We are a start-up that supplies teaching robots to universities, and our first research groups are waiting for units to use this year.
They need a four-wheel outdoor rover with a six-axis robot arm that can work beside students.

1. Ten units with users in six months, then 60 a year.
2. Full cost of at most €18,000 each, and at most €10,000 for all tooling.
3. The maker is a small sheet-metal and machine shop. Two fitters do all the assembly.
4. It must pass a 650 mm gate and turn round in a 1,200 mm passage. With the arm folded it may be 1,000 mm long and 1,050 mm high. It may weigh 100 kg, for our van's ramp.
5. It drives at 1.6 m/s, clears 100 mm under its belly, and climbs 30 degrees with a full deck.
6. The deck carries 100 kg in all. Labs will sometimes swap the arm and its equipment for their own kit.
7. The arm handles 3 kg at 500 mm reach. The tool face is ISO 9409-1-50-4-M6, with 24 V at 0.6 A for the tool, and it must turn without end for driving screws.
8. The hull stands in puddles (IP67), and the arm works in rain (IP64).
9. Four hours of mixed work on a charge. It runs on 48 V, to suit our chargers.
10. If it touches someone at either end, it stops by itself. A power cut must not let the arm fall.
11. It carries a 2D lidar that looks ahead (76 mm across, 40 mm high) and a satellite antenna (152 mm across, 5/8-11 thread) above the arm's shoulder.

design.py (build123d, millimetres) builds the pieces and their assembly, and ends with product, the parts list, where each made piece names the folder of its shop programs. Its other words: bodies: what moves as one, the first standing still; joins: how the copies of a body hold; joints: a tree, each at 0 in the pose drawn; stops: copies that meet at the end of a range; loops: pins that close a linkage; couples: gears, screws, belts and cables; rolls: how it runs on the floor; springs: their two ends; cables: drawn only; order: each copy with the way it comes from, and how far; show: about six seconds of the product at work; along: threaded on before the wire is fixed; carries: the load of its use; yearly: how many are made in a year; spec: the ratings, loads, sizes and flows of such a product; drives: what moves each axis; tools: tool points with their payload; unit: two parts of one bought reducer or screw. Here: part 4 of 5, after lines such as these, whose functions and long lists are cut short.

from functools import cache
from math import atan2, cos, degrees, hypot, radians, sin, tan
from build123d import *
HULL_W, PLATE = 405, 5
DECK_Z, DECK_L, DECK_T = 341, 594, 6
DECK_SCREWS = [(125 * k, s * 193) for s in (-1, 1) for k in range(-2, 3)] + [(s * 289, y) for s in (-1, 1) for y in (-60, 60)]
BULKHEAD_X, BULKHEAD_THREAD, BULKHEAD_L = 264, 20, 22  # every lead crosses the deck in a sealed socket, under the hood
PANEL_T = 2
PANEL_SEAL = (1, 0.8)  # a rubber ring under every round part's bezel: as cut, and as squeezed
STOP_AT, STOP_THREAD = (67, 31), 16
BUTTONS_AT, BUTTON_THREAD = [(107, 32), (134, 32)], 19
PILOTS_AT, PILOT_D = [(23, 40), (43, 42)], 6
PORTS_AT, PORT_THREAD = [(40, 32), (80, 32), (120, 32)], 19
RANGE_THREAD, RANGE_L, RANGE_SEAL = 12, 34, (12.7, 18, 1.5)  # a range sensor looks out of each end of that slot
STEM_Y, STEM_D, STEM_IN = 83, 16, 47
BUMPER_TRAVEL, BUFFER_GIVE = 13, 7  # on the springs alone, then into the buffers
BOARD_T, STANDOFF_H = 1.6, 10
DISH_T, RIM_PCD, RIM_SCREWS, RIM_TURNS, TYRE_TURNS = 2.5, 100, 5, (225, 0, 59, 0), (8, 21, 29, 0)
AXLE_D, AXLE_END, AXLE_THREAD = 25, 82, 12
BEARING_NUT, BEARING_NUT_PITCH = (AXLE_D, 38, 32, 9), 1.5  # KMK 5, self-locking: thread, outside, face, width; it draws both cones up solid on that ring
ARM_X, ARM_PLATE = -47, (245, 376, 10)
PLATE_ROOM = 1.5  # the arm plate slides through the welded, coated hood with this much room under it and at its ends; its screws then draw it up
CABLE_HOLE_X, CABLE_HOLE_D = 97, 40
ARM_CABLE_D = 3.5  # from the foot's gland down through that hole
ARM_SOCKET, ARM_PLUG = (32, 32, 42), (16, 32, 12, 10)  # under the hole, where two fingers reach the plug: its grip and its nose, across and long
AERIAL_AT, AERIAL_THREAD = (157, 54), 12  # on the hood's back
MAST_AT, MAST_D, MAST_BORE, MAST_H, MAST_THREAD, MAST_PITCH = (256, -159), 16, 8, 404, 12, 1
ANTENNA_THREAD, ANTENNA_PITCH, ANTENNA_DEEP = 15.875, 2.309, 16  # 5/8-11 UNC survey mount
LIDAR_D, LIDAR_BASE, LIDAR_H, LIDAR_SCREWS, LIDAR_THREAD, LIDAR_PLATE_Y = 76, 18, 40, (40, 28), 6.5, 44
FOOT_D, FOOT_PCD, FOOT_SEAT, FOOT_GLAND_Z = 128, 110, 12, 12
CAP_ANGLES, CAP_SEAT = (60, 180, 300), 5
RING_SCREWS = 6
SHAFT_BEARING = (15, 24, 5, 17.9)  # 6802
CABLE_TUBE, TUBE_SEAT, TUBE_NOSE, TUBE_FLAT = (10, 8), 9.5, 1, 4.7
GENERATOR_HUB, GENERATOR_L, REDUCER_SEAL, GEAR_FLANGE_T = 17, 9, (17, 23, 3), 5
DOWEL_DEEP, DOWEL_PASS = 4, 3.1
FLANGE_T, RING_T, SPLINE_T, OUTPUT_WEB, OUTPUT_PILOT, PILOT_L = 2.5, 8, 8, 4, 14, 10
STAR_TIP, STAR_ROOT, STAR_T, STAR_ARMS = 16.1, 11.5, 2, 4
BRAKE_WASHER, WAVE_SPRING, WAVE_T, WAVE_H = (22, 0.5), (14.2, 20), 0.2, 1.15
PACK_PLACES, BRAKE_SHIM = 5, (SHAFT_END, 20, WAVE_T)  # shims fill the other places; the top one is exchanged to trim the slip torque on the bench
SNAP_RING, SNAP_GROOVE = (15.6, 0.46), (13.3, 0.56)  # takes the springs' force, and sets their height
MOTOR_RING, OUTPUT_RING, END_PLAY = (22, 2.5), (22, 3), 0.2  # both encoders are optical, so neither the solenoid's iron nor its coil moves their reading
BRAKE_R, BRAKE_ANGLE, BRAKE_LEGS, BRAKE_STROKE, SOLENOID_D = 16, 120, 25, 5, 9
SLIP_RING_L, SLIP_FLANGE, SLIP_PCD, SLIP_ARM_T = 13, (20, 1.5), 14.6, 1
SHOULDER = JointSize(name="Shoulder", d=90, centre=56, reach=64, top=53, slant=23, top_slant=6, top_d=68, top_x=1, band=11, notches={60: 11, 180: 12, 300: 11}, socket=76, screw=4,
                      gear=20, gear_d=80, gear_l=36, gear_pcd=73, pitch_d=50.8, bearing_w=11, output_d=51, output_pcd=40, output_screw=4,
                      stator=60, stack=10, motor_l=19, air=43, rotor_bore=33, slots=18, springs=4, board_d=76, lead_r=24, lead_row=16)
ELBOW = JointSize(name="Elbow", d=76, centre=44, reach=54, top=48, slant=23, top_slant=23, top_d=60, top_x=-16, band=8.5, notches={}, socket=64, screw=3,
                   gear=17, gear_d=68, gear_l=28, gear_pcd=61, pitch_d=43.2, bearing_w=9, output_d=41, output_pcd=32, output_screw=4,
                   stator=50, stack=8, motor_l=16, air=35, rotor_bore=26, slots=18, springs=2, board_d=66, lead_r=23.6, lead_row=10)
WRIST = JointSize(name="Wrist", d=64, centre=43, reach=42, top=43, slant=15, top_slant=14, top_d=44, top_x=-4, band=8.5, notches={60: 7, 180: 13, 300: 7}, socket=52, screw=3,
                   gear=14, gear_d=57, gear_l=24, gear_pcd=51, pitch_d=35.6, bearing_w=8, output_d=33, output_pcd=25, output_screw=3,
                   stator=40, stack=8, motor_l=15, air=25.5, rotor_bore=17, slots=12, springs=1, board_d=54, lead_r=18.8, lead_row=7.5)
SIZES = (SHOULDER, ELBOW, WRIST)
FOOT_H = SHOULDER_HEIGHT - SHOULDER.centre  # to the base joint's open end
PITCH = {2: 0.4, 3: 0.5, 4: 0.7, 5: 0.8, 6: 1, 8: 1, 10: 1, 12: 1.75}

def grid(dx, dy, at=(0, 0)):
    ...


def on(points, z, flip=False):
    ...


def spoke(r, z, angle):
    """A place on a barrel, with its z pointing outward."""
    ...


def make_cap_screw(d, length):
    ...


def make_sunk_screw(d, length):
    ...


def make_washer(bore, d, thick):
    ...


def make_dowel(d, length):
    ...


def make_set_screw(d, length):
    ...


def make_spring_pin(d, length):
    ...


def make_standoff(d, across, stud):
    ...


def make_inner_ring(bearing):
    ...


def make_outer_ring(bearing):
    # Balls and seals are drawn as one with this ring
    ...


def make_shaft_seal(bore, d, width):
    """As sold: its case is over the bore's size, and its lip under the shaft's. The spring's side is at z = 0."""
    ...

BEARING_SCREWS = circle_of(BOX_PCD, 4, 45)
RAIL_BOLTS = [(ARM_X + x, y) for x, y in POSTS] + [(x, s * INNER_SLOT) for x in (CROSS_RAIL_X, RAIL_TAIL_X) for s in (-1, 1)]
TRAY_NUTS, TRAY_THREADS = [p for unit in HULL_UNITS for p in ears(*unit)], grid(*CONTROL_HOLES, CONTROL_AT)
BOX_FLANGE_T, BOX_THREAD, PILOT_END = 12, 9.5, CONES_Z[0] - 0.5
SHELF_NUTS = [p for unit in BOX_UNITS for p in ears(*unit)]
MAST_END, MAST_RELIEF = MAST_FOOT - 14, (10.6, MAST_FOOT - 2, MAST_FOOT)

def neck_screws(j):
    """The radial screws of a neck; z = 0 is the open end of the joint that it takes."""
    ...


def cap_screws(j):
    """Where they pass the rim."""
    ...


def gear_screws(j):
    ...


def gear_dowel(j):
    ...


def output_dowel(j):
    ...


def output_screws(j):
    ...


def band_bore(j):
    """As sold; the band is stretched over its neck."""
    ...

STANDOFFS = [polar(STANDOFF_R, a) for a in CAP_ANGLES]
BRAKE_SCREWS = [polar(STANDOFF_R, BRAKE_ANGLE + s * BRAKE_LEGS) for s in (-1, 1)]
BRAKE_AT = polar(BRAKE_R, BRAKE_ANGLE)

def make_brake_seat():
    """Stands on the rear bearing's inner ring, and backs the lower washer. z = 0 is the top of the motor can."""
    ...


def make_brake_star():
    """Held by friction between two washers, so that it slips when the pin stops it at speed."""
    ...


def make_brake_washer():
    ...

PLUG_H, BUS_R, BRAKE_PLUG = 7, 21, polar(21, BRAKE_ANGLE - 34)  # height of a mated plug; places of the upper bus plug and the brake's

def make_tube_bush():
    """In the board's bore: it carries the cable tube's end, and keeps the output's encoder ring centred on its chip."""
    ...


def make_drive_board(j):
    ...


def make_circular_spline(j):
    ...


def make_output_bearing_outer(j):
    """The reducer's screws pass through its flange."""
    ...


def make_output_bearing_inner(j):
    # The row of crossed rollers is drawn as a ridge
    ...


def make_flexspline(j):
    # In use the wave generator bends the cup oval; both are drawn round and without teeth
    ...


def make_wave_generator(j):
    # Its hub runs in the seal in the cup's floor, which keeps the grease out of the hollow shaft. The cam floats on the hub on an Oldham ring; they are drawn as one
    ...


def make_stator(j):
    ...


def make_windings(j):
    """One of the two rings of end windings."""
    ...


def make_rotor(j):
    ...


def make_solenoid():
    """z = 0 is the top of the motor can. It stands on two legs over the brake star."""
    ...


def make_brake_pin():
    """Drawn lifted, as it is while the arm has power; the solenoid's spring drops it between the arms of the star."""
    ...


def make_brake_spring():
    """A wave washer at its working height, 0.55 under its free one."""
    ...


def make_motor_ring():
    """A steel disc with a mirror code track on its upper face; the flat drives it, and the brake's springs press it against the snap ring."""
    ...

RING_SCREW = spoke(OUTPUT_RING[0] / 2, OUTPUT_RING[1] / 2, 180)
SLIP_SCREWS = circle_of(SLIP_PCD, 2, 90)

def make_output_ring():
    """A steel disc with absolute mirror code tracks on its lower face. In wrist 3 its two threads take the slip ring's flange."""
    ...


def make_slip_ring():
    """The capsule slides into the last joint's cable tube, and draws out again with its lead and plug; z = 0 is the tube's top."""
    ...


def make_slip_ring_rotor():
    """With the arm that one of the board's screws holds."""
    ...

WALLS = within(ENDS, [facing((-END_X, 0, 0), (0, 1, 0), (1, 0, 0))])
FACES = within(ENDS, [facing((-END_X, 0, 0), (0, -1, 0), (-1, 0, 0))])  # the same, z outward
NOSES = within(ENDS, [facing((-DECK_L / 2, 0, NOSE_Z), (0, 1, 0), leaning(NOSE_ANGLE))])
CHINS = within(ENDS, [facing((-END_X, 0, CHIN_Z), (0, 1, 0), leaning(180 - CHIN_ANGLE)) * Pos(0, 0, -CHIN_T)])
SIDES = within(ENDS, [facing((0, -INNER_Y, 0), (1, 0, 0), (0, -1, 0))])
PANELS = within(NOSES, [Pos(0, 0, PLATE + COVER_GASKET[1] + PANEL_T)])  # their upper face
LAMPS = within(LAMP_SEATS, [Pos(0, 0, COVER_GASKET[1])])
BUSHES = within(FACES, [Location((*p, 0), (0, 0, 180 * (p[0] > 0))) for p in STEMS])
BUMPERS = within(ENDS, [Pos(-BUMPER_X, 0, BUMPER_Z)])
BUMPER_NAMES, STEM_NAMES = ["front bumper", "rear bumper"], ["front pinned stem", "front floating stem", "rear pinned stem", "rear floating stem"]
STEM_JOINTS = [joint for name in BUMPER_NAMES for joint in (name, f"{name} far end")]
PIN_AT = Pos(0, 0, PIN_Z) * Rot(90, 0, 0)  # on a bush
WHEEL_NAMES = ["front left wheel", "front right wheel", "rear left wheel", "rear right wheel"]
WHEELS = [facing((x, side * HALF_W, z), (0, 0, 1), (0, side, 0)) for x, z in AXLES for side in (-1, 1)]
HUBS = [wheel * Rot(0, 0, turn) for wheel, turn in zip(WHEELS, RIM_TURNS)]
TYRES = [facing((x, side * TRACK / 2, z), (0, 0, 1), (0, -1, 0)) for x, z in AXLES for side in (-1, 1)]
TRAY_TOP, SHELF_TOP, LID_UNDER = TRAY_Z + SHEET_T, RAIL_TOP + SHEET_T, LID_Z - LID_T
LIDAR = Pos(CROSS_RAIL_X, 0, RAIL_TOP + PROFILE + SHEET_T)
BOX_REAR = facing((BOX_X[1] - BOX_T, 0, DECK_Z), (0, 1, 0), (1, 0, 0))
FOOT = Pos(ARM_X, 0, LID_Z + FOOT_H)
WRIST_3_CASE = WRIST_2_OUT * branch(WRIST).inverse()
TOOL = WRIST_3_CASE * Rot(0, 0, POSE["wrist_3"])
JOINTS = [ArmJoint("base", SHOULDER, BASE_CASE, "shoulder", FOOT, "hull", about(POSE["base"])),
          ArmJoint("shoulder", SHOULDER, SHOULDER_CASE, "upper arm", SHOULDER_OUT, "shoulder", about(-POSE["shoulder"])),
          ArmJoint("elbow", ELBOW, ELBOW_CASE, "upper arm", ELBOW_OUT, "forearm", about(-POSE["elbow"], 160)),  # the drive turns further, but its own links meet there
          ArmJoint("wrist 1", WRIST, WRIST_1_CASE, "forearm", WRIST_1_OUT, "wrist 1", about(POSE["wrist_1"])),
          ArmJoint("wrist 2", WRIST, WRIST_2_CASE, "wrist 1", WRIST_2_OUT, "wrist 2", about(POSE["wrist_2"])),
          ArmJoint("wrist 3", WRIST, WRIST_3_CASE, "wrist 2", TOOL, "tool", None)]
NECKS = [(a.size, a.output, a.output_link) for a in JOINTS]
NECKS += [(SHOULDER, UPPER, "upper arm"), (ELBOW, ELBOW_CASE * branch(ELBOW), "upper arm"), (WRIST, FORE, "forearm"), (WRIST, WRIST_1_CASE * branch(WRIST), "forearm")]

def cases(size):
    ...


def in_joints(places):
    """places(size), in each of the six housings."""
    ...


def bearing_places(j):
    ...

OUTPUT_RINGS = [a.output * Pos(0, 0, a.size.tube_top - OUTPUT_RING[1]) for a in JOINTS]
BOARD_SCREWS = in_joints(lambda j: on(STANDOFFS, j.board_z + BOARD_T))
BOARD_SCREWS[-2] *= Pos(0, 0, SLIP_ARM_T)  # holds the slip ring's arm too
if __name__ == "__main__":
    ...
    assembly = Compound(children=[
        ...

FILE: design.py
        *[p * Pos(0, 0, WRIST.board_z) * make_drive_board(WRIST) for p in cases(WRIST)],  # Wrist drive board

        *[p * make_outer_ring(SHAFT_BEARING) for p in in_joints(bearing_places)],  # Rotor bearing outer
        *[p * make_inner_ring(SHAFT_BEARING) for p in in_joints(bearing_places)],  # Rotor bearing inner
        *[a.output * Location((0, 0, a.size.seal_z + REDUCER_SEAL[2]), (180, 0, 0)) * make_shaft_seal(*REDUCER_SEAL) for a in JOINTS],  # Reducer seal
        *[p * make_cap_screw(3, 25) for p in in_joints(lambda j: on(gear_screws(j), j.gear_l - SPLINE_T - GEAR_FLANGE_T, True))],  # Gear screw
        *[p * make_dowel(3, 12) for p in in_joints(lambda j: [Pos(*gear_dowel(j), j.seat + DOWEL_DEEP - 12)])],  # Gear dowel
        *[a.output * Pos(*output_dowel(a.size), DOWEL_DEEP - 10) * make_spring_pin(3, 10) for a in JOINTS],  # Output pin
        *[p * make_brake_seat() for p in in_joints(lambda j: [Pos(0, 0, j.can_top)])],  # Brake seat
        *[p * make_brake_star() for p in in_joints(lambda j: [Pos(0, 0, j.star_z)])],  # Brake star
        *[p * make_brake_washer() for p in in_joints(lambda j: [Pos(0, 0, j.washer_z), Pos(0, 0, j.star_z + STAR_T)])],  # Brake washer
        *[p * make_brake_spring() for p in in_joints(lambda j: [Pos(0, 0, j.spring_z + k * WAVE_T) for k in range(j.springs)])],  # Brake spring
        *[p * make_washer(*BRAKE_SHIM) for p in in_joints(lambda j: [Pos(0, 0, j.shim_z + k * BRAKE_SHIM[2]) for k in range(j.shims)])],  # Brake shim
        *[p * make_washer(SNAP_GROOVE[0], *SNAP_RING) for p in in_joints(lambda j: [Pos(0, 0, j.snap_z)])],  # Brake snap ring
        *[p * make_solenoid() for p in in_joints(lambda j: [Pos(0, 0, j.can_top)])],  # Brake solenoid
        *[p * make_brake_pin() for p in in_joints(lambda j: on([BRAKE_AT], j.can_top))],  # Brake pin
        *[p * make_cap_screw(2, 8) for p in in_joints(lambda j: on(BRAKE_SCREWS, j.can_top + 5))],  # Brake screw
        *[p * make_motor_ring() for p in in_joints(lambda j: [Pos(0, 0, j.ring_z)])],  # Motor encoder ring
        *[p * make_output_ring() for p in OUTPUT_RINGS],  # Output encoder ring
        *[p * RING_SCREW * Pos(0, 0, TUBE_FLAT + 3 - OUTPUT_RING[0] / 2) * make_set_screw(2, 3) for p in OUTPUT_RINGS],  # Encoder screw
        TOOL * Pos(0, 0, WRIST.tube_top) * make_slip_ring(),  # Slip ring-1
        WRIST_3_CASE * Pos(0, 0, WRIST.tube_top) * make_slip_ring_rotor(),  # Slip ring rotor-1
        *[TOOL * p * make_sunk_screw(2, 4) for p in on(SLIP_SCREWS, WRIST.tube_top + SLIP_FLANGE[1])],  # Slip ring screw
        *[p * make_tube_bush() for p in in_joints(lambda j: [Pos(0, 0, j.board_z)])],  # Tube bush
        *[p * make_standoff(2, 4, 3) for p in in_joints(lambda j: on(STANDOFFS, j.can_top))],  # Board standoff
        *[p * make_cap_screw(2, 5) for p in BOARD_SCREWS],  # Board screw
        *[p * make_cap_screw(3, 12) for p in in_joints(lambda j: [Pos(x, y, z + CAP_SEAT) for x, y, z in cap_screws(j)])],  # Cap screw
    ])


# ================================================================ Product
def point(frame, x=0, y=0, z=0):
    return list((frame * Pos(x, y, z)).position)


def way(frame, x=0, y=0, z=1):
    return list((frame * Pos(x, y, z)).position - frame.position)


def some(name, count, group=0):
    """The copies of a piece that belong to the group-th wheel, joint or end, when each has count of them."""
    return [f"{name}-{group * count + k + 1}" for k in range(count)]


def sized(k, name, count=1):
    """The copies in joint k of a piece that comes in three sizes."""
    size = JOINTS[k].size
    return some(f"{size.name} {name}", count, sum(a.size is size for a in JOINTS[:k]))


def brake_pack(k):
    """The wave springs of joint k, then its shims."""
    pack = lambda name, counts: [f"{name}-{sum(counts[:k]) + n + 1}" for n in range(counts[k])]
    return pack("Brake spring", [a.size.springs for a in JOINTS]) + pack("Brake shim", [a.size.shims for a in JOINTS])


def bumper_uprights(e):
    """Of one end, from the floating stem's to the pinned stem's."""
    floating, pinned = some("Stem upright", 2, e)
    return [floating, f"Bumper upright-{e + 1}", pinned]


def neck_copies(n):
    j = NECKS[n][0]
    screws = some("Large ring screw" if j.screw == 4 else "Ring screw", RING_SCREWS, sum(other.screw == j.screw for other, *_ in NECKS[:n]))
    return screws, sized(n, "band") if n < len(JOINTS) else [f"{j.name} collar band-{1 + (n == 9)}"]


def made(name, material, finish, **more):
    return {name: {"folder": name.lower().replace(" ", "_"), "material": material, "finish": finish, **more}}


def bought(name, what, material=None, finish=None, grams=None, threads=None, **more):
    facts = {"bought": what, "material": material, "finish": finish, "grams": grams, "threads": threads, **more}
    return {name: {word: value for word, value in facts.items() if value}}


def thread(male, d, z0, z1, points=((0, 0),), pitch=None):
    return [{"male": male, "d": d, "pitch": pitch or PITCH[d], "from": [x, y, z0], "to": [x, y, z1]} for x, y in points]


def barrel(d, pitch=1):
    return thread(True, d, 0, -8, pitch=pitch)


SHEET, BAR, CASTING, EXTRUSION = "aluminium 5052-H32", "aluminium 6061-T6", "aluminium A356", "aluminium 6063-T6"
GREY, PALE, YELLOW, BLACK, RED, TUBE_GREY = "#a2a2aa paint", "#bcbccc paint", "#e2d24e paint", "#282828 paint", "#c81e3a paint", "#8e929a paint"
ARM_GREY, ARM_WHITE, PANEL_GREY = "#7c7e7e paint", "#e4e4e8 paint", "#78787a paint"
GEARMOTOR = "servo gearmotor 48 V 400 W, 3000 rpm, magnetic encoder, holding brake, planetary gearbox 32 to 1 with keyed hollow output"
LIDAR_NAME = "2D lidar with brushless motor, 360 degrees, 12 m, 5 V 2 W, 76 x 40"
STOP_NAME = "emergency stop button 16 mm, 24 mm head, twist release, 2 NC, IP67"
SLIP_RING_NAME = "flanged capsule slip ring 7.9 x 13, 8 ways of 1 A, its leads ending in keyed plugs"
ARM_CONNECTOR = "keyed push-pull connector M12, 2 poles of 60 V 12 A and a data pair, IP67: socket in a junction box, and cable plug"
BRAKE_NAME = "brake solenoid 48 V 2 W with sprung locking pin, stroke 5"
BATTERY_NAME = "lithium battery pack 48 V 20 Ah with protection board, thermistor, remote switch and lifting strap"
WHEEL_BEARING_NAME = "tapered roller bearing 32005 X, ISO 355 4CC, 25 x 47 x 15, C0 32 kN"
# By joint size: the mean and the peak torque that a short-cup reducer bears; the motor's torque; the drive's peak torque; degrees a second
RATINGS = {SHOULDER: (34, 57, 0.5, 56, 180), ELBOW: (27, 37, 0.25, 28, 180), WRIST: (7.7, 19, 0.1, 12, 360)}
RATIO, EFFICIENCY = 100, 0.75


def joint_pieces(j):
    mean, most, torque, *_ = RATINGS[j]
    stack, coils, rotor = (round(part(j).volume * 0.0075) for part in (make_stator, make_windings, make_rotor))
    reducer = f"strain wave reducer, short cup size {j.gear} with Oldham hub and crossed roller bearing, case made to order {j.gear_d} x {j.gear_l}, {RATIO} to 1, {mean} N m mean, {most} N m peak"
    motor = f"frameless torque motor {j.stator} x {j.stack}, bore {j.rotor_bore}, 48 V, {torque} N m"
    band = f"sealing ring with face lip {band_bore(j)} x {j.d + 0.4} x {j.band}, NBR"
    steel = lambda name, shape, **more: bought(f"{j.name} {name}", reducer, "alloy steel", "bright steel", round(shape.volume * 0.00785), **more)
    return {**made(f"{j.name} housing", CASTING, "#a4a4a6 paint" if j is ELBOW else ARM_GREY), **made(f"{j.name} cap", "PA12", "#6cc6e4 paint" if j is WRIST else "#c6c6e6 paint"),
            **made(f"{j.name} cap gasket", "foam", "#c8c8c8 foam"), **made(f"{j.name} motor can", BAR, "aluminium"), **made(f"{j.name} motor plate", BAR, "aluminium"),
            **made(f"{j.name} rotor shaft", "stainless steel 303", "stainless steel"), **made(f"{j.name} output flange", "aluminium 7075-T6", "aluminium"),
            **made(f"{j.name} cable tube", "phenolic laminate", "#7a4a22 plastic"), **made(f"{j.name} drive board", "FR4", "green"),
            **bought(f"{j.name} band", band, "rubber NBR", "#3c3e40 rubber"), **bought(f"{j.name} collar band", band, "rubber NBR", "#d8d8dc rubber"),
            **steel("circular spline", make_circular_spline(j)), **steel("flexspline", make_flexspline(j)), **steel("wave generator", make_wave_generator(j)),
            **steel("output bearing outer", make_output_bearing_outer(j)),
            **steel("output bearing inner", make_output_bearing_inner(j), threads=thread(False, j.output_screw, 0, 7, output_screws(j))),
            **bought(f"{j.name} stator", motor, "electrical steel", "grey steel", stack), **bought(f"{j.name} windings", motor, "copper", "copper", coils),
            **bought(f"{j.name} rotor", motor, "steel", "nickel", rotor), **bought(f"{j.name} output screw", f"ISO4762 M{j.output_screw}x10")}


STANDARD = {"Deck screw": "ISO10642 M4x14", "Panel screw": "ISO7380 M3x8", "Lamp screw": "ISO7380 M3x8", "Face screw": "ISO7380 M3x6", "Bush screw": "ISO7380 M4x10",
            "Stem screw": "ISO4762 M4x8", "Tray screw": "ISO4762 M4x8", "Unit screw": "ISO4762 M4x8", "Clinch nut": "CLINCH M4", "Tray nut": "CLINCH M4",
            "Stem O-ring": "ORING 13x1.5", "Bush O-ring": "ORING 21x2", "Screw O-ring": "ORING 6x1.5", "Collar screw": "ISO4026 M4x8", "Encoder screw": "ISO4026 M2x3",
            "Small panel nut": "ISO4035 M6x0.75", "Sensor nut": "ISO4035 M8x1", "Control screw": "ISO4762 M3x6", "Housing screw": "ISO4762 M5x20",
            "Housing O-ring": "ORING 53x1.5", "Deck plug": "ISO4026 M4x6", "Hatch nut": "CLINCH M4", "Hatch screw": "ISO7380 M4x8", "Axle nut": "ISO7040 M12",
            "Rim screw": "ISO4762 M5x12", "Post bolt": "ISO4762 M5x40", "Cross rail bolt": "ISO4762 M5x35", "Rail bolt": "ISO4762 M5x12", "Slot screw": "ISO7380 M5x8",
            "Lidar screw": "ISO4762 M3x8", "Lid screw": "ISO10642 M4x10", "Small lid screw": "ISO10642 M3x10", "Post screw": "ISO7380 M5x20", "Mast nut": "ISO4035 M12x1",
            "Foot O-ring": "ORING 93x2.5", "Slip ring screw": "ISO10642 M2x4", "Foot screw": "ISO4762 M6x25", "Foot dowel": "ISO2338 5x16", "Large ring screw": "ISO10642 M4x10", "Ring screw": "ISO10642 M3x8",
            "Rotor bearing outer": "BEARING 6802", "Rotor bearing inner": "BEARING 6802", "Gear screw": "ISO4762 M3x25", "Gear dowel": "ISO2338 3x12",
            "Brake screw": "ISO4762 M2x8", "Board screw": "ISO4762 M2x5", "Cap screw": "ISO4762 M3x12"}
STAINLESS = ("Deck screw", "Panel screw", "Lamp screw", "Face screw", "Bush screw", "Rim screw", "Deck plug", "Hatch screw")


def all_pieces():
    bulkhead = thread(True, BULKHEAD_THREAD, 0, -DECK_T, pitch=1.5)
    entries = [
        *(made(name, SHEET, GREY) for name in ("Floor", "Side plate", "Cross member", "Deck frame", "Chin plate")),
        *(made(name, SHEET, "#b8b8bc paint") for name in ("End wall", "Lamp plate", "Face plate")),
        *(made(name, SHEET, YELLOW) for name in ("Nose plate", "Side trim")),
        *(made(name, SHEET, PANEL_GREY) for name in ("Control panel", "Display panel", "Port panel")),
        *(made(name, SHEET, BLACK) for name in ("Lid", "Box side", "Box front", "Box rear", "Window cheek", "Lidar plate", "Hatch cover")),
        *(made(name, SHEET, "aluminium") for name in ("Tray", "Shelf")),
        *(made(name, EXTRUSION, "aluminium") for name in ("Rail", "Cross rail", "Post")),
        *(made(name, BAR, ARM_WHITE) for name in ("Foot", "Upper arm tube", "Forearm tube", "Tool flange")),
        *(made(name, "stainless steel 304", TUBE_GREY) for name in ("Bumper bow", "Bumper upright", "Stem upright", "Bumper lug", "Slotted lug")),
        made("Bumper stem", "stainless steel 304", "stainless steel"), made("Bumper bush", BAR, "aluminium"), made("Bumper spring", "stainless steel 304", "stainless steel"),
        made("Deck", BAR, PALE), *(made(name, "foam", "black foam") for name in ("Deck gasket", "Panel gasket", "Lamp gasket", "Battery pad")), made("Control board", "FR4", "green"),
        made("Sensor collar", BAR, "aluminium"), made("Mast block", BAR, BLACK), made("Brake washer", "phosphor bronze", "bronze"),
        made("Bearing housing", BAR, "aluminium"), made("Axle", "alloy steel 42CrMo4", "zinc steel"), made("Hub", "steel C45", "zinc steel"), *(made(name, "structural steel S355", RED) for name in ("Rim dish", "Inner rim dish")),
        made("Motor cradle", "rubber NBR", "black rubber"), made("Brake seat", "stainless steel 303", "stainless steel"), made("Tube bush", "acetal (POM)", "white plastic"),
        made("Display cover", "acrylic", "clear"),
        made("Arm plate", BAR, BLACK), made("Mast", "aluminium 7075-T6", "#707274 paint"), made("Elbow bend", CASTING, ARM_GREY), made("Brake star", "steel C45", "blackened steel"),
        *(joint_pieces(j) for j in SIZES), *(bought(name, what, finish="stainless steel" * (name in STAINLESS)) for name, what in STANDARD.items()),
        bought("Deck socket", "bulkhead socket M20 x 1.5 with a keyed plug on each side, IP68, 8 poles, 60 V 15 A", "PA6", "black plastic", 30, bulkhead),
        bought("Deck coupler", "bulkhead coupler M20 x 1.5 with a patch plug on each side, IP68, for USB 3.0, Ethernet or HDMI", "PA6", "black plastic", 25, bulkhead),
        bought("Deck vent", "battery case vent M20 x 1.5, IP68, breathing membrane that bursts at 0.1 bar", "PA6", "black plastic", 8, bulkhead),
        bought("Foot gland", "cable gland M10 x 1 with bend guard, for 3 to 5 mm, IP68", "PA6", "#d8d8d8 plastic", 4, thread(True, 10, 0, -6)),
        bought("Stop button", STOP_NAME, "PA6", "#8a5560 plastic", 10, barrel(STOP_THREAD)), bought("Stop button head", STOP_NAME, "PA6", "#e0284c plastic", 6),
        bought("Stop button nut", "panel nut M16 x 1", "brass", "nickel", 3, thread(False, STOP_THREAD, 0, 3, pitch=1)),
        bought("Push button", "vandal-proof flush switch, M19 x 1, momentary, 5 A, IP67", "stainless steel", "stainless steel", 18, barrel(BUTTON_THREAD)),
        bought("Main switch", "vandal-proof flush switch, M19 x 1, on-off, 2 poles, 5 A, IP67", "stainless steel", "stainless steel", 18, barrel(BUTTON_THREAD)),
        bought("Data socket", "sealed panel socket 19 mm with cap, IP67, for USB 3.0, Ethernet or HDMI", "PA6", "black plastic", 14, barrel(PORT_THREAD)),
        bought("Charge socket", "sealed panel socket 19 mm with cap, IP67, 3 poles, 60 V 15 A", "PA6", "black plastic", 16, barrel(PORT_THREAD)),
        bought("Power socket", "sealed panel socket 19 mm with cap, IP67, 4 poles, 24 V 20 A", "PA6", "black plastic", 16, barrel(PORT_THREAD)),
        bought("Panel nut", "panel nut M19 x 1", "brass", "nickel", 3, thread(False, BUTTON_THREAD, 0, 3, pitch=1)),
        bought("Pilot lamp", "LED pilot lamp 6 mm, 24 V 0.2 W, IP67", "brass", "#404040 plastic", 3, barrel(PILOT_D, 0.75)),
        bought("Mode switch", "sealed miniature toggle switch 6 mm, 3 A, IP67", "brass", "#505050 plastic", 5, barrel(PILOT_D, 0.75)),
        bought("Display", "bar TFT display module 104 x 29, serial, 5 V 1 W", "glass", "#7074b4 plastic", 60),
        *(bought(name, f"flat sealing ring {size} x {PANEL_SEAL[0]}, EPDM", "rubber EPDM", "black rubber", grams)
          for name, size, grams in (("Stop button seal", "16 x 26", 0.4), ("Panel seal", "19 x 22", 0.11), ("Small panel seal", "6 x 9", 0.04))),
        bought("Range sensor", "ultrasonic range sensor M12 x 1, wide beam, 0.25 to 1.5 m, 24 V 0.4 W, NPN output that opens under 1 m, IP67", "brass", "#b8b8bc plastic", 22,
               thread(True, RANGE_THREAD, PANEL_T, -PLATE - RANGE_SEAL[2], pitch=1)),
        bought("Range sensor seal", "bonded seal M12, 12.7 x 18 x 1.5, nitrile", "zinc steel", "zinc steel", 1.3),
        bought("Tilt sensor", "two-axis tilt sensor module with gyroscope, 3.3 V, 12 x 12 x 3, for soldering to a board", "PA6", "black plastic", 1),
        bought("Lamp", "square LED lamp 44 mm, 24 V 3 W, IP67", "PC", "#c8c8c8 plastic", 35),
        bought("Stem washer", "large washer ISO7093 M4, 12 x 1", "zinc steel", "zinc steel", 0.8),
        bought("Buffer washer", "small washer ISO7092 M8, 8.4 x 15 x 1.6", "zinc steel", "zinc steel", 1.5),
        bought("Bumper buffer", "hollow polyurethane spring 14 x 8.5 x 25, 90 Shore A", "TPU", "#d8a020 rubber", 3),
        bought("Stem pin", "slotted spring pin ISO 8752 6 x 20, stainless", "stainless spring steel 301", "stainless steel", 2.6),
        bought("Bumper sensor", "inductive proximity sensor M8 x 1, flush, NPN, 24 V, 1.5 mm", "brass", "nickel", 8, thread(True, 8, 0, 18)),
        bought("Battery", BATTERY_NAME, "lithium cells", "#2858a8 plastic", 8200), bought("Battery strap", BATTERY_NAME, "webbing", "black fabric", 8),
        bought("Wheel driver", "twin servo driver 48 V, 2 x 30 A peak, 24 V logic supply, CAN, two-channel safe torque off, brake outputs", "aluminium", "black paint", 620),
        bought("Converter 24 V", "DC converter 48 V to 24 V, 20 A", "aluminium", "aluminium", 280), bought("Converter 12 V", "DC converter 48 V to 12 V, 20 A", "aluminium", "aluminium", 280),
        bought("Contactor", "DC contactor 80 V 100 A with mirror contact, coil 24 V 4 W", "PA6", "black plastic", 220), bought("Fuse holder", "bolt-down fuse 58 V 60 A in holder", "PA6", "black plastic", 50),
        bought("Fuse box", "electronic fuse block 58 V, 3 separate ways of 20, 15 and 10 A and a minus bar, reset by switching off", "PA6", "black plastic", 60),
        bought("Low voltage fuse box", "electronic fuse block 32 V, 4 separate ways of 15, 5, 3 and 3 A and a minus bar, reset by switching off", "PA6", "black plastic", 60),
        bought("Safety relay", "two-channel emergency stop relay 24 V 2 W, monitored reset, feedback loop, instant and 0.5 s delayed contacts", "PA6", "yellow plastic", 190),
        bought("Precharge resistor", "precharge unit: self-protecting PTC resistor 22 ohm 80 V 200 J in series with a relay, coil 24 V 0.5 W", "PA6", "#c8a040 plastic", 40),
        bought("Distribution block", "two-pole distribution block 100 A", "PA6", "grey plastic", 90), bought("Shunt regulator", "shunt regulator 56 V 100 W", "aluminium", "#c8a040 paint", 160),
        bought("Control standoff", "male-female hexagon standoff M3 x 10 + 4, brass", "brass", "brass", 2.1, thread(True, 3, 0, -4) + thread(False, 3, 10, 4)),
        bought("Board standoff", "male-female hexagon standoff M2 x 10 + 3, 4 across flats, brass", "brass", "brass", 1.16, thread(True, 2, -0.6, -3) + thread(False, 2, 10, 6)),
        bought("Wheel servo", GEARMOTOR, "aluminium", "black paint", 1900), bought("Wheel gearbox output", GEARMOTOR, "alloy steel", "bright steel", 110),
        bought("Wheel gearbox", GEARMOTOR, "steel", "grey steel", 1150, thread(False, 5, -PLATE, -PLATE - BOX_THREAD, BEARING_SCREWS)),
        bought("Axle washer", "thick washer DIN7349 M12, 13 x 30 x 6", "steel", "zinc steel", 27),
        bought("Wheel bearing outer", WHEEL_BEARING_NAME, "bearing steel 100Cr6", "bright steel", 36), bought("Wheel bearing inner", WHEEL_BEARING_NAME, "bearing steel 100Cr6", "bright steel", 74),
        bought("Axle seal", "radial shaft seal DIN 3760 AS with dust lip, 35 x 52 x 7, NBR", "rubber", "black rubber", 17.9), bought("Bearing shim", "support ring 25 x 35 x 2, hardened and ground, in steps of 0.01, DIN 988", "spring steel", "bright steel", 7.4),
        bought("Bearing nut", "slotted nut with integral lock KMK 5, M25 x 1.5", "steel", "bright steel", 35, thread(False, AXLE_D, 0, BEARING_NUT[3], pitch=BEARING_NUT_PITCH)),
        bought("Drive key", "parallel key DIN6885 A 6 x 6 x 32, steel C45", "steel C45", "bright steel", 8.7), bought("Hub key", "parallel key DIN6885 AB 8 x 7 x 20, steel C45", "steel C45", "bright steel", 8.4),
        bought("Deck spacer", "round spacer M4 x 2, bore 4.3, outside 8, stainless steel", "stainless steel", "stainless steel", 0.6),
        *(bought(name, "bonded seal M5, 5.7 x 9 x 1, nitrile", "zinc steel", "zinc steel", 0.25) for name in ("Bolt seal", "Housing seal")),
        bought("Brake spring", "wave spring washer 14.2 x 20 x 0.2, for 14 mm shaft, 24 N", "spring steel", "bright steel", 0.25, flexible=True),
        bought("Brake shim", "shim ring 14 x 20 x 0.2, steel, DIN 988", "steel", "bright steel", 0.25),
        bought("Brake snap ring", "spiral retaining ring for 14 mm shaft, groove 13.3 x 0.56, 2 kN", "spring steel", "bright steel", 0.2, flexible=True),
        bought("Reducer seal", "rotary shaft seal 17 x 23 x 3, springless, fkm", "rubber FKM", "brown rubber", 1),
        bought("Output pin", "slotted spring pin ISO 8752 3 x 10, heavy duty, 6.32 kN", "spring steel", "oiled spring steel", 0.33, flexible=True),
        bought("Tyre", "pneumatic tyre 13 x 3.50-6, 4 ply, chevron lugs, 120 kg", "rubber", "#424242 rubber", 2100),
        bought("Inner tube", "inner tube 13 x 3.50-6 with bent valve TR87, at 1.5 bar", "rubber", "black rubber", 230),
        bought("Rail cap", "end cap with ribbed pins for 20 x 40 profile", "PA6", "black plastic", 3), bought("Cross rail cap", "end cap with ribbed pin for 20 x 20 profile", "PA6", "black plastic", 1.5),
        bought("Slot nut", "T-slot nut for profile, slot 6, M5, slide-in, steel", "steel", "zinc steel", 2.4, thread(False, 5, -0.3, -5.2)),
        bought("Lidar base", LIDAR_NAME, "ABS", "#343434 plastic", 110, thread(False, 3, 0, LIDAR_THREAD, grid(*LIDAR_SCREWS))),
        bought("Lidar head", LIDAR_NAME, "ABS", "#343434 plastic", 75), bought("Lidar window", LIDAR_NAME, "PC", "#48101a plastic", 5),
        bought("Arm controller", "sealed cobot controller, 48 V DC and 24 V logic supply in, regulated 48 V 6 A out with a brake chopper at 52 V, two-channel safety input", "aluminium", "aluminium", 2600),
        bought("Computer", "sealed fanless industrial computer 12 V 35 W, Wi-Fi, RS-232", "aluminium", "black paint", 1300),
        bought("Receiver", "RTK satellite receiver with 4G modem, 12 V 4 W", "aluminium", "#3860a0 paint", 220), bought("IMU", "nine-axis IMU 5 V 0.3 W", "aluminium", "#e07820 paint", 45),
        bought("Grommet", "split grommet for a 40 mm hole and a 3.5 mm cable", "rubber EPDM", "#8cae90 rubber", 8),
        bought("Arm socket", ARM_CONNECTOR, "PA6", "black plastic", 45), bought("Arm plug", ARM_CONNECTOR, "PA6", "black plastic", 12),
        bought("Radio aerial", "puck aerial 46 mm for Wi-Fi and 4G, stud M12 x 1, two leads, IP67", "ASA", "black plastic", 45, thread(True, AERIAL_THREAD, 0, -10, pitch=1)),
        bought("Aerial nut", "panel nut M12 x 1", "brass", "nickel", 2, thread(False, AERIAL_THREAD, 0, 3, pitch=1)),
        bought("Antenna", "GNSS survey antenna 152 mm, 5/8-11 mount with an MCX socket in its middle", "ASA", "#e8e8ea plastic", 400, thread(False, ANTENNA_THREAD, 0, ANTENNA_DEEP, pitch=ANTENNA_PITCH)),
        bought("Tool socket", "M8 panel socket, 8 poles, 24 V 0.6 A, IP67, with a keyed 6 mm plug on its back", "brass", "nickel", 4, thread(True, 8, 0, -9)),
        bought("Slip ring", SLIP_RING_NAME, "PA6", "black plastic", 1.5), bought("Slip ring rotor", SLIP_RING_NAME, "brass", "brass", 1.5),
        bought("Brake solenoid", BRAKE_NAME, "steel", "#2848a0 paint", 9), bought("Brake pin", BRAKE_NAME, "steel", "bright steel", 1.7),
        bought("Motor encoder ring", "reflective optical code disc 22 x 14 x 2.5 with flatted bore", "stainless steel", "stainless steel", 4.5),
        bought("Output encoder ring", "reflective optical absolute code disc 22 x 10 x 3, 19 bits", "stainless steel", "stainless steel", 6.8,
               [{"male": False, "d": 2, "pitch": PITCH[2], "from": point(RING_SCREW), "to": point(RING_SCREW, z=(CABLE_TUBE[0] - OUTPUT_RING[0]) / 2)}, *thread(False, 2, OUTPUT_RING[1], 0, SLIP_SCREWS)])]
    pieces = {name: entry for some_entries in entries for name, entry in some_entries.items()}
    pieces["Mast"]["threads"] = thread(True, ANTENNA_THREAD, MAST_H, MAST_H + ANTENNA_DEEP, pitch=ANTENNA_PITCH) + thread(True, MAST_THREAD, MAST_RELIEF[1], MAST_END, pitch=MAST_PITCH)
    return pieces


def all_bodies():
    bodies = {"hull": ["Floor-1"], "lidar head": ["Lidar head-1", "Lidar window-1"]}
    for w, name in enumerate(WHEEL_NAMES):
        counts = {"Wheel gearbox output": 1, "Wheel bearing inner": 2, "Bearing shim": 1, "Bearing nut": 1, "Axle": 1, "Drive key": 1, "Hub key": 1, "Hub": 1, "Axle washer": 1, "Axle nut": 1,
                  "Inner rim dish": 1, "Rim dish": 1, "Rim screw": RIM_SCREWS, "Tyre": 1, "Inner tube": 1}
        bodies[name] = [copy for piece, count in counts.items() for copy in some(piece, count, w)]
    for e, name in enumerate(BUMPER_NAMES):
        bodies[name] = [copy for piece, count in {"Bumper bow": 2, "Bumper upright": 1, "Stem upright": 2, "Bumper lug": 2, "Slotted lug": 2}.items() for copy in some(piece, count, e)]
    for b, name in enumerate(STEM_NAMES):
        bodies[name] = [f"{piece}-{b + 1}" for piece in ("Bumper stem", "Stem pin", "Stem O-ring", "Stem washer", "Stem screw")]
    bodies |= {"shoulder": [], "upper arm": ["Upper arm tube-1"], "forearm": ["Elbow bend-1", "Forearm tube-1"], "wrist 1": [], "wrist 2": ["Slip ring rotor-1"], "tool": ["Tool flange-1", "Tool socket-1", "Slip ring-1", *some("Slip ring screw", 2)]}
    for k, a in enumerate(JOINTS):
        of_size = lambda *names: [copy for name in names for copy in sized(k, name)]
        shared = lambda counts: [copy for name, count in counts.items() for copy in some(name, count, k)]
        bodies[a.case_link] += of_size("housing", "cap", "cap gasket", "motor can", "motor plate", "drive board", "circular spline", "output bearing outer", "stator") + sized(k, "windings", 2)
        bodies[a.case_link] += shared({"Rotor bearing outer": 2, "Gear screw": RING_SCREWS, "Gear dowel": 1, "Brake solenoid": 1, "Brake screw": 2, "Board standoff": 3, "Board screw": 3, "Cap screw": 3, "Tube bush": 1})
        bodies[a.output_link] += of_size("output flange", "cable tube", "output bearing inner", "flexspline") + sized(k, "output screw", RING_SCREWS) + shared({"Output pin": 1, "Output encoder ring": 1, "Encoder screw": 1, "Reducer seal": 1})
        bodies[f"{a.name} rotor"] = of_size("rotor shaft", "rotor", "wave generator") + brake_pack(k) + shared({"Rotor bearing inner": 2, "Brake seat": 1, "Brake washer": 2, "Motor encoder ring": 1, "Brake snap ring": 1})
        bodies[f"{a.name} brake star"] = some("Brake star", 1, k)
        bodies[f"{a.name} brake pin"] = some("Brake pin", 1, k)
    for n, (_, _, link) in enumerate(NECKS):
        bodies[link] += sum(neck_copies(n), [])
    return bodies


def all_joins():
    joins = []
    pair = lambda how, first, others: joins.extend([first, other, how] for other in others)
    # The hull, the hood and the bumpers are TIG welded, the hull with unbroken seams. The floor's seam is welded from outside and dressed flush;
    # the seats of wheel drives and bumper bushes are bored in the finished weldment, each with its lead-in
    # Every screw is set in medium threadlocker, which also seals the threads that pass through the hull's walls; it is no join here
    for side in some("Side plate", 2):
        pair("weld", side, ["Floor-1", "Deck frame-1", *some("End wall", 2), *some("Chin plate", 2), *some("Nose plate", 2), *some("Cross member", 2)])
    pair("weld", "Lid-1", ["Box front-1", "Box rear-1", *some("Box side", 2)])
    pair("weld", "Box front-1", some("Box side", 2) + some("Window cheek", 2))
    pair("weld", "Box rear-1", some("Box side", 2))
    pair("weld", "Mast block-1", ["Lid-1", "Box rear-1", "Box side-1"])
    for e in (0, 1):
        n = e + 1
        pair("weld", "Floor-1", [f"Chin plate-{n}", f"Cross member-{n}"])
        pair("weld", f"End wall-{n}", [f"Chin plate-{n}", f"Nose plate-{n}"])
        pair("weld", "Deck frame-1", [f"Nose plate-{n}"])
        pair("glue", f"Side plate-{n}", [f"Side trim-{n}"])
        pair("glue", "Tray-1", [f"Battery pad-{n}"])
        pair("press", f"Cross member-{n}", some("Tray nut", 2, e))
        pair("press", f"Rail-{n}", [f"Rail cap-{n}"])
        pair("press", "Cross rail-1", [f"Cross rail cap-{n}"])
        bows, uprights = some("Bumper bow", 2, e), bumper_uprights(e)
        pair("weld", bows[0], [bows[1], *uprights[1:]])
        pair("weld", bows[1], uprights[:2])
        pair("weld", uprights[2], some("Bumper lug", 2, e))
        pair("weld", uprights[0], some("Slotted lug", 2, e))
    clinched = some("Clinch nut", len(TRAY_NUTS) + len(SHELF_NUTS))
    pair("press", "Tray-1", clinched[:len(TRAY_NUTS)])
    pair("press", "Shelf-1", clinched[len(TRAY_NUTS):])
    pair("press", "Box rear-1", some("Hatch nut", 4))
    pair("glue", "Floor-1", some("Motor cradle", 8))
    pair("glue", "Display panel-1", ["Display-1", "Display cover-1"])
    joins += [["Grommet-1", "Lid-1", "press"], ["Battery strap-1", "Battery-1", "glue"], ["Tilt sensor-1", "Control board-1", "glue"]]  # the last is soldered
    for w in range(4):
        pair("glue", f"Lamp plate-{w + 1}", [f"Lamp-{w + 1}"])
        pair("press", f"Bumper stem-{w + 1}", [f"Stem pin-{w + 1}"])
        pair("press", f"Axle-{w + 1}", some("Wheel bearing inner", 2, w))
        pair("press", f"Bearing housing-{w + 1}", [f"Axle seal-{w + 1}", *some("Wheel bearing outer", 2, w)])
        pair("press", f"Tyre-{w + 1}", [f"Rim dish-{w + 1}", f"Inner rim dish-{w + 1}"])
    for k in range(len(JOINTS)):
        front, rear = some("Rotor bearing outer", 2, k)
        pair("glue", *sized(k, "motor can"), sized(k, "stator"))
        pair("glue", *sized(k, "motor can"), [rear])
        pair("glue", *sized(k, "motor plate"), [front])
        pair("glue", *sized(k, "rotor shaft"), sized(k, "rotor") + sized(k, "wave generator"))
        pair("press", *sized(k, "rotor shaft"), some("Rotor bearing inner", 2, k))
        pair("press", *sized(k, "output flange"), some("Output pin", 1, k))
        pair("press", *sized(k, "flexspline"), some("Reducer seal", 1, k))
        pair("press", *sized(k, "drive board"), some("Tube bush", 1, k))
        pair("glue", *sized(k, "cable tube"), sized(k, "output flange"))
    return joins


def joint(name, kind, parent, child, frame, span=None, **more):
    return {"name": name, "type": kind, "on": parent, "moves": child, "at": point(frame), "axis": way(frame), **({"range": span} if span else {}), **more}


def carries_case(a):
    """At base and shoulder the output stands still and the housing turns."""
    return a.size is SHOULDER

def all_joints():
    joints = [joint(name, "hinge", "hull", name, frame) for name, frame in zip(WHEEL_NAMES, TYRES)] + [joint("lidar", "hinge", "hull", "lidar head", LIDAR)]
    joints += [joint(name, "slide", "hull", stem, bush * Rot(180, 0, 0), [0, BUMPER_TRAVEL]) for name, stem, bush in zip(STEM_JOINTS, STEM_NAMES, BUSHES)]
    swing = round(degrees(atan2(BUMPER_TRAVEL, 2 * STEM_Y)), 1)  # struck at one end, the frame turns on the other end's pin
    joints += [joint(f"{name} swing", "hinge", stem, name, bush * PIN_AT, [-swing, swing]) for name, stem, bush in zip(BUMPER_NAMES, STEM_NAMES[::2], BUSHES[::2])]
    for k, a in enumerate(JOINTS):
        links = (a.output_link, a.case_link) if carries_case(a) else (a.case_link, a.output_link)
        joints += [joint(a.name, "hinge", *links, a.case, a.span), joint(f"{a.name} rotor", "hinge", a.case_link, f"{a.name} rotor", a.case),
                   joint(f"{a.name} brake slip", "hinge", f"{a.name} rotor", f"{a.name} brake star", a.case, holds_by=[f"Brake washer-{2 * k + 2}", f"Brake star-{k + 1}"]),
                   joint(f"{a.name} brake", "slide", a.case_link, f"{a.name} brake pin", a.case * Pos(*BRAKE_AT, a.size.can_top), [-BRAKE_STROKE, 0], holds_by="load")]
    return joints


def all_drives():
    drives = [{"joint": name, "by": [f"Wheel servo-{w + 1}", f"Wheel gearbox output-{w + 1}"], "rated": 36, "peak": 72, "speed": 560, "brake": True} for w, name in enumerate(WHEEL_NAMES)]  # 1.27 N m at the motor
    drives.append({"joint": "lidar", "by": ["Lidar base-1", "Lidar head-1"], "rated": 0.01, "peak": 0.02, "speed": 3600})
    for k, a in enumerate(JOINTS):
        mean, _, torque, peak, speed = RATINGS[a.size]
        drives.append({"joint": a.name, "by": sized(k, "stator") + sized(k, "rotor"), "rated": min(mean, torque * RATIO * EFFICIENCY), "peak": peak, "speed": speed, "brake": True})
    return drives


# ---------------------------------------------------------------- Order of assembly
ABOVE, BELOW = [0, 0, 1], [0, 0, -1]


def put(copies, source=ABOVE, travel=40):
    return {"put": [copies] if isinstance(copies, str) else copies, "from": source, "travel": travel}


def group(name, first, *steps):
    return {"group": name, "steps": [{"put": [first] if isinstance(first, str) else first}, *steps]}


def stretched(*copies):
    """Rubber rings that are pulled over a shoulder into their place."""
    return {"put": list(copies), "in_place": "opened"}


def neck_steps(n):
    j, frame, _ = NECKS[n]
    screws, band = neck_copies(n)
    return [*(put(screw, way(frame * place), 20) for screw, place in zip(screws, neck_screws(j))), stretched(*band)]


def joint_steps(k):
    """A joint is built aside: motor and brake first, then the drive from the housing's open end."""
    a = JOINTS[k]
    cap, end = way(a.case), way(a.case, z=-1)
    bearings = list(zip(some("Rotor bearing outer", 2, k), some("Rotor bearing inner", 2, k)))
    reducer = [copy for name in ("circular spline", "output bearing outer", "output bearing inner", "flexspline") for copy in sized(k, name)]
    washers = some("Brake washer", 2, k)
    return [group(f"{a.name} shaft", sized(k, "rotor shaft"), put(sized(k, "rotor"), end), put(list(bearings[0]), end), put(list(bearings[1]), cap)),
            group(f"{a.name} motor", sized(k, "motor can"), put(sized(k, "stator") + sized(k, "windings", 2), end), put(f"@{a.name} shaft", end, 60), put(sized(k, "motor plate"), end),
                  *(put(copy, cap) for copy in (f"Brake seat-{k + 1}", washers[0], f"Brake star-{k + 1}", washers[1], *brake_pack(k), f"Motor encoder ring-{k + 1}")),
                  {"put": some("Brake snap ring", 1, k), "in_place": "wound"}, put(sized(k, "wave generator"), end),
                  put(some("Brake solenoid", 1, k) + some("Brake pin", 1, k), cap), put(some("Brake screw", 2, k), cap), put(some("Board standoff", 3, k), cap)),
            group(f"{a.name} reducer", reducer, put(some("Reducer seal", 1, k), cap)),
            group(f"{a.name} output", sized(k, "output flange"), put(sized(k, "cable tube"), cap)),
            group(f"{a.name} joint", sized(k, "housing"), put(some("Gear dowel", 1, k), end, 60), put(f"@{a.name} motor", end, 110), put(f"@{a.name} reducer", end, 50), put(some("Gear screw", RING_SCREWS, k), end, 50),
                  put(some("Output pin", 1, k), end), put(f"@{a.name} output", end, 100), put(sized(k, "output screw", RING_SCREWS), end)),
            group(f"{a.name} board", sized(k, "drive board"), put(some("Tube bush", 1, k), cap)),
            group(f"{a.name} encoder", f"Output encoder ring-{k + 1}", put(f"Encoder screw-{k + 1}", way(a.output * RING_SCREW), 10))]


def cap_steps(k):
    """The boards go in once the links are joined. The bus leads come crimped and are threaded link by link; then their plug housings are clicked on,
    and the two plugs under each board are mated with the board in hand."""
    a = JOINTS[k]
    cap = way(a.case)
    slip_ring = [put(["Slip ring-1", "Slip ring rotor-1"], cap), put(some("Slip ring screw", 2), cap)] if a is JOINTS[-1] else []
    return [put(f"@{a.name} board", cap), put(f"@{a.name} encoder", cap), *slip_ring, put(some("Board screw", 3, k), cap),
            put(sized(k, "cap gasket"), cap, 60), put(sized(k, "cap"), cap, 60), put(some("Cap screw", 3, k), cap, 60)]


def arm_steps():
    """Every lead is plugged at an open end: the slip ring's before the tool flange goes on, the foot's and the shoulder's at the base's board, and last the arm's own through the lid."""
    steps = [step for k in range(len(JOINTS)) for step in joint_steps(k)]
    link = lambda copy, n, sign: [put(copy, way(NECKS[n][1], z=sign), 20), *neck_steps(n)]
    chain = [step for joined in (("Upper arm tube-1", 6, 1), ("@elbow joint", 7, -1), ("Elbow bend-1", 2, -1), ("Forearm tube-1", 8, 1),
                                 ("@wrist 1 joint", 9, -1), ("@wrist 2 joint", 3, -1), ("@wrist 3 joint", 4, -1)) for step in link(*joined)]
    chain += [*(step for k in range(1, len(JOINTS)) for step in cap_steps(k)), *link("@tool", 5, -1)]
    steps += [group("tool", "Tool flange-1", put("Tool socket-1", way(TOOL * spoke(0, 0, 0)), 20)), group("arm", "@shoulder joint", *chain),
              group("foot", "Foot-1", put("Foot gland-1", way(FOOT * spoke(0, 0, 0))), put("Foot O-ring-1", BELOW))]
    return [*steps, put(some("Foot dowel", 2)), put("@foot"), put(some("Foot screw", 4), ABOVE, 110), *link("@base joint", 0, 1), *link("@arm", 1, 1), *cap_steps(0),
            put("Arm plug-1", ABOVE, 60), stretched("Grommet-1")]


def hull_steps():
    weldment = [*(put(f"Side plate-{s + 1}", way(SIDES[s])) for s in (0, 1)), *(put(f"@cross member {e + 1}", ABOVE, 220) for e in (0, 1))]
    weldment += [put(f"{name}-{e + 1}", way(frames[e]), 60) for name, frames in (("Chin plate", CHINS), ("End wall", FACES)) for e in (0, 1)]
    weldment += [put("Deck frame-1"), *(put(f"Nose plate-{e + 1}", way(NOSES[e])) for e in (0, 1))]
    steps = [group(f"cross member {e + 1}", f"Cross member-{e + 1}", put(some("Tray nut", 2, e), BELOW)) for e in (0, 1)]
    steps += [group("hull", "Floor-1", *weldment), {"put": ["@hull"]}, *(put(f"Side trim-{s + 1}", way(SIDES[s])) for s in (0, 1))]
    steps.append(put(some("Motor cradle", 8), ABOVE, 220))
    for w, frame in enumerate(WHEELS):
        out, inward, key = way(frame), way(frame, z=-1), way(HUBS[w], 1, 0, 0)
        inner, outer = ([f"Wheel bearing {race}-{2 * w + k}" for race in ("outer", "inner")] for k in (1, 2))
        steps += [{"put": [f"{name}-{w + 1}" for name in ("Wheel servo", "Wheel gearbox", "Wheel gearbox output")], "path": [way(frame, 0, 0, -4), [0, 0, 90], way(frame, 0, 0, -40), [0, 0, 140]]},
                  group(f"axle {w + 1}", f"Axle-{w + 1}", put(f"Hub key-{w + 1}", key, 20), put(outer, inward, 80), put(f"Bearing shim-{w + 1}", inward, 70), put(f"Bearing housing-{w + 1}", inward, 90), put(inner, inward, 70),
                        put(f"Bearing nut-{w + 1}", inward, 50), put(f"Axle seal-{w + 1}", out, 60), put(f"Drive key-{w + 1}", key, 20),
                        stretched(f"Housing O-ring-{w + 1}"), put(some("Screw O-ring", 4, w), inward, 60)),
                  put(f"@axle {w + 1}", out, 60), put(some("Housing seal", 4, w), out), put(some("Housing screw", 4, w), out)]
    for e, name in enumerate(BUMPER_NAMES):
        out, inward = way(FACES[e]), way(WALLS[e])
        bows, uprights = some("Bumper bow", 2, e), bumper_uprights(e)
        steps += [put(f"Face plate-{e + 1}", out), put(some("Face screw", 4, e), out), put(some("Range sensor seal", 2, e), inward, 100), put(some("Range sensor", 2, e), inward, 100)]
        for b in (2 * e, 2 * e + 1):
            steps += [group(f"bush {b + 1}", f"Bumper bush-{b + 1}", stretched(f"Bush O-ring-{b + 1}"), *(put(f"{piece}-{b + 1}", out, 120) for piece in ("Bumper buffer", "Buffer washer", "Bumper spring"))),
                      put(f"@bush {b + 1}", out, 120), put(some("Bush screw", 2, b), out), put(f"Sensor collar-{b + 1}", inward, 100),
                      {"put": [f"Collar screw-{b + 1}"], "path": [way(BUSHES[b], -12, 0, 0), way(BUSHES[b], 0, 0, -130), [0, 0, 120]]},
                      group(f"sensor {b + 1}", f"Bumper sensor-{b + 1}", put(f"Sensor nut-{b + 1}", way(BUSHES[b], -1, 0, 0))),
                      {"put": [f"@sensor {b + 1}"], "path": [way(BUSHES[b], 16, 0, 0), way(BUSHES[b], 0, 0, -130), [0, 0, 120]]}]
        for lamp in (e, e + 2):
            front = way(LAMPS[lamp])
            steps += [group(f"lamp {lamp + 1}", f"Lamp plate-{lamp + 1}", put(f"Lamp-{lamp + 1}", front)), put(f"Lamp gasket-{lamp + 1}", front), put(f"@lamp {lamp + 1}", front), put(some("Lamp screw", 4, lamp), front)]
        right, left = way(BUMPERS[e], 0, 1, 0), way(BUMPERS[e], 0, -1, 0)
        steps += [group(f"{name} half", bows[1], put(uprights[0], right, 100)),
                  group(name, bows[0], put(uprights[2], left, 100), put(uprights[1], left), put(f"@{name} half", left), put(some("Bumper lug", 2, e) + some("Slotted lug", 2, e), inward),
                        put(some("Bumper stem", 2, e), inward), put(some("Stem pin", 2, e), ABOVE, 70), stretched(*some("Stem O-ring", 2, e))),
                  put(f"@{name}", out, 130), put(some("Stem washer", 2, e), inward, 100), put(some("Stem screw", 2, e), inward, 100)]
    return steps


def panel_steps():
    (top, under), (rear_top, rear_under) = ((way(p), way(p, z=-1)) for p in PANELS)
    sockets = (some("Data socket", 3), ["Charge socket-1", "Power socket-1", "Main switch-1"])
    steps = [group("controls", "Control panel-1", put(["Stop button seal-1", *some("Panel seal", 2), *some("Small panel seal", 3)], top),
                   put(["Stop button-1", "Stop button head-1"], top), put([*some("Push button", 2), *some("Pilot lamp", 2), "Mode switch-1"], top),
                   put(["Stop button nut-1", *some("Panel nut", 2), *some("Small panel nut", 3)], under)),
             group("screen", "Display panel-1", put("Display cover-1", top), put("Display-1", under)),
             put(some("Panel gasket", 2), top), put("@controls", top), put("@screen", top), put(some("Panel screw", 12), top),
             put(some("Panel gasket", 2, 1), rear_top)]
    for k in (0, 1):
        seals, nuts = ([f"{name}-{3 * k + n}" for n in (3, 4, 5)] for name in ("Panel seal", "Panel nut"))
        steps += [group(f"ports {k + 1}", f"Port panel-{k + 1}", put(seals, rear_top), put(sockets[k], rear_top), put(nuts, rear_under)), put(f"@ports {k + 1}", rear_top)]
    return [*steps, put(some("Panel screw", 12, 1), rear_top)]


def top_steps():
    screws, clinched = (some(name, len(TRAY_NUTS) + len(SHELF_NUTS)) for name in ("Unit screw", "Clinch nut"))
    units = [*some("Wheel driver", 2), "Converter 24 V-1", "Converter 12 V-1", *some("Contactor", 2), "Precharge resistor-1", "Safety relay-1",
             "Fuse holder-1", "Fuse box-1", "Low voltage fuse box-1", "Distribution block-1", "Shunt regulator-1"]
    nuts = lambda *numbers: [f"Slot nut-{n}" for n in numbers]
    ahead, astern = way(BOX_REAR, z=-1), way(BOX_REAR)
    return [put(["Battery-1", "Battery strap-1"], ABOVE, 220),
            group("tray", "Tray-1", put(clinched[:len(TRAY_NUTS)], BELOW), put(some("Battery pad", 2), BELOW), put(units), put(screws[:len(TRAY_NUTS)]), put(some("Control standoff", 4)), put(["Control board-1", "Tilt sensor-1"]), put(some("Control screw", 4))),
            put("@tray", ABOVE, 130), put(some("Tray screw", 4), ABOVE, 100),
            group("lidar", "Lidar plate-1", put(["Lidar base-1", "Lidar head-1", "Lidar window-1"]), put(some("Lidar screw", 4), BELOW)),
            group("deck", "Deck-1", put(some("Deck plug", 3)), put(some("Rail", 2)), put(nuts(3, 4, 7, 8), [1, 0, 0], 200), put(nuts(5, 6), [-1, 0, 0], 120), put(some("Bolt seal", len(RAIL_BOLTS)), BELOW), put(some("Rail bolt", 2), BELOW), put(some("Post", 6)),
                  put(some("Post bolt", 6), BELOW, 50), put(some("Rail cap", 2), [-1, 0, 0]), put("Cross rail-1"), put(nuts(1, 9), [0, -1, 0], 150), put(nuts(2, 10), [0, 1, 0], 150),
                  put(some("Cross rail bolt", 2), BELOW), put("Cross rail cap-1", [0, 1, 0]), put("Cross rail cap-2", [0, -1, 0]), put([*some("Deck socket", 3), *some("Deck coupler", 3), "Deck vent-1"])),
            put("Deck gasket-1"), put(some("Deck spacer", len(DECK_SCREWS))), put("@deck"), put(some("Deck screw", len(DECK_SCREWS))), put("@lidar"),
            group("shelf", "Shelf-1", put(clinched[len(TRAY_NUTS):], BELOW)), put("@shelf", ABOVE, 90), put(some("Slot screw", 6)),
            put(["Arm controller-1", "Computer-1", "Receiver-1", "IMU-1", "Arm socket-1"], ABOVE, 90), put(screws[len(TRAY_NUTS):], ABOVE, 90),
            group("hood back", "Box rear-1", put(some("Hatch nut", 4), ahead)),
            group("hood", "Lid-1", put("Box front-1", BELOW), put("@hood back", BELOW), put(some("Box side", 2), BELOW), put(some("Window cheek", 2), BELOW, 110), put("Mast block-1", BELOW, 110),
                  {"put": ["Arm plate-1"], "path": [[0, 0, -PLATE_ROOM / 2], [0, 400, 0]]}, put(some("Lid screw", 4) + some("Small lid screw", 4)), put("Mast-1"), put("Mast nut-1", BELOW, 110), put("Antenna-1"),
                  put("Radio aerial-1", astern), put("Aerial nut-1", ahead)),
            put("@hood", ABOVE, 110), put(some("Post screw", 6)), put("Hatch cover-1", astern), put(some("Hatch screw", 4), astern)]


def wheel_steps():
    steps = []
    for w, frame in enumerate(WHEELS):
        out = way(frame)
        steps += [group(f"wheel {w + 1}", f"Hub-{w + 1}", put(f"Inner rim dish-{w + 1}", out), put(f"Tyre-{w + 1}", out, 100), put(f"Rim dish-{w + 1}", out, 60),
                        {"put": [f"Inner tube-{w + 1}"], "in_place": "threaded"}, put(some("Rim screw", RIM_SCREWS, w), out, 60)),  # the limp tube is tucked in, and its valve led out, before the dishes are closed
                  put(f"@wheel {w + 1}", out, 90), put(f"Axle washer-{w + 1}", out), put(f"Axle nut-{w + 1}", out)]
    return steps


# ---------------------------------------------------------------- Cables
def route(body, d, *corners, frame=Location()):
    """Points and directions along straight runs that meet in bends of a little over three diameters."""
    corners = [Vector(point(frame, *c)) for c in corners]
    ways = [(b - a).normalized() for a, b in zip(corners, corners[1:])]
    points = [(corners[0], ways[0])]
    for corner, before, after in zip(corners[1:], ways, ways[1:]):
        lead = 3.05 * d * tan(radians(before.get_angle(after)) / 2)
        points += [(corner - before * lead, before), (corner + after * lead, after)]
    points.append((corners[-1], ways[-1]))
    return [[body, list(p), list(w)] for k, (p, w) in enumerate(points) if not k or (p - points[k - 1][0]).length > 1.5]


def backward(points):
    return [[body, p, [-v for v in w]] for body, p, w in points[::-1]]


def cable(d, points, finish="black rubber"):
    return {"d": d, "finish": finish, "through": points}


def through_joint(a, d):
    """From the board's upper plug over into the cable tube, and down to the output flange."""
    j, top = a.size, a.size.tube_top + 11.5
    return route(a.case_link, d, (BUS_R + 0.4, 0, j.board_z + BOARD_T + PLUG_H - 1), (BUS_R + 0.4, 0, top), (0, 0, top), (0, 0, j.tube_top - 6), frame=a.case) + [[a.output_link, point(a.output, z=-OUTPUT_WEB - TUBE_NOSE), way(a.output, z=-1)]]


def into_branch(a, d):
    """From the board's lower plug down beside the motor can, to the branch's axis."""
    j, x = a.size, a.size.can_d / 2 + d / 2 + 1
    return route(a.case_link, d, (x, 0, j.board_z - PLUG_H + 2), (x, 0, j.centre), (x + 3.05 * d + 0.1, 0, j.centre), frame=a.case)


def arm_lead():
    """From the base's output in a slack bow down the foot, out through the gland, and down through the lid to its plug."""
    out, hole = FOOT_GLAND_Z - FOOT_H, CABLE_HOLE_X - ARM_X
    bow = [["hull", point(FOOT, x, 0, z), BELOW] for x, z in ((0, -16), (-16, -52))]
    return bow + route("hull", ARM_CABLE_D, (-16, 0, -62), (-16, 0, out), (hole, 0, out), (hole, 0, SHELF_TOP + ARM_SOCKET[2] + ARM_PLUG[1] - FOOT.position.Z), frame=FOOT)
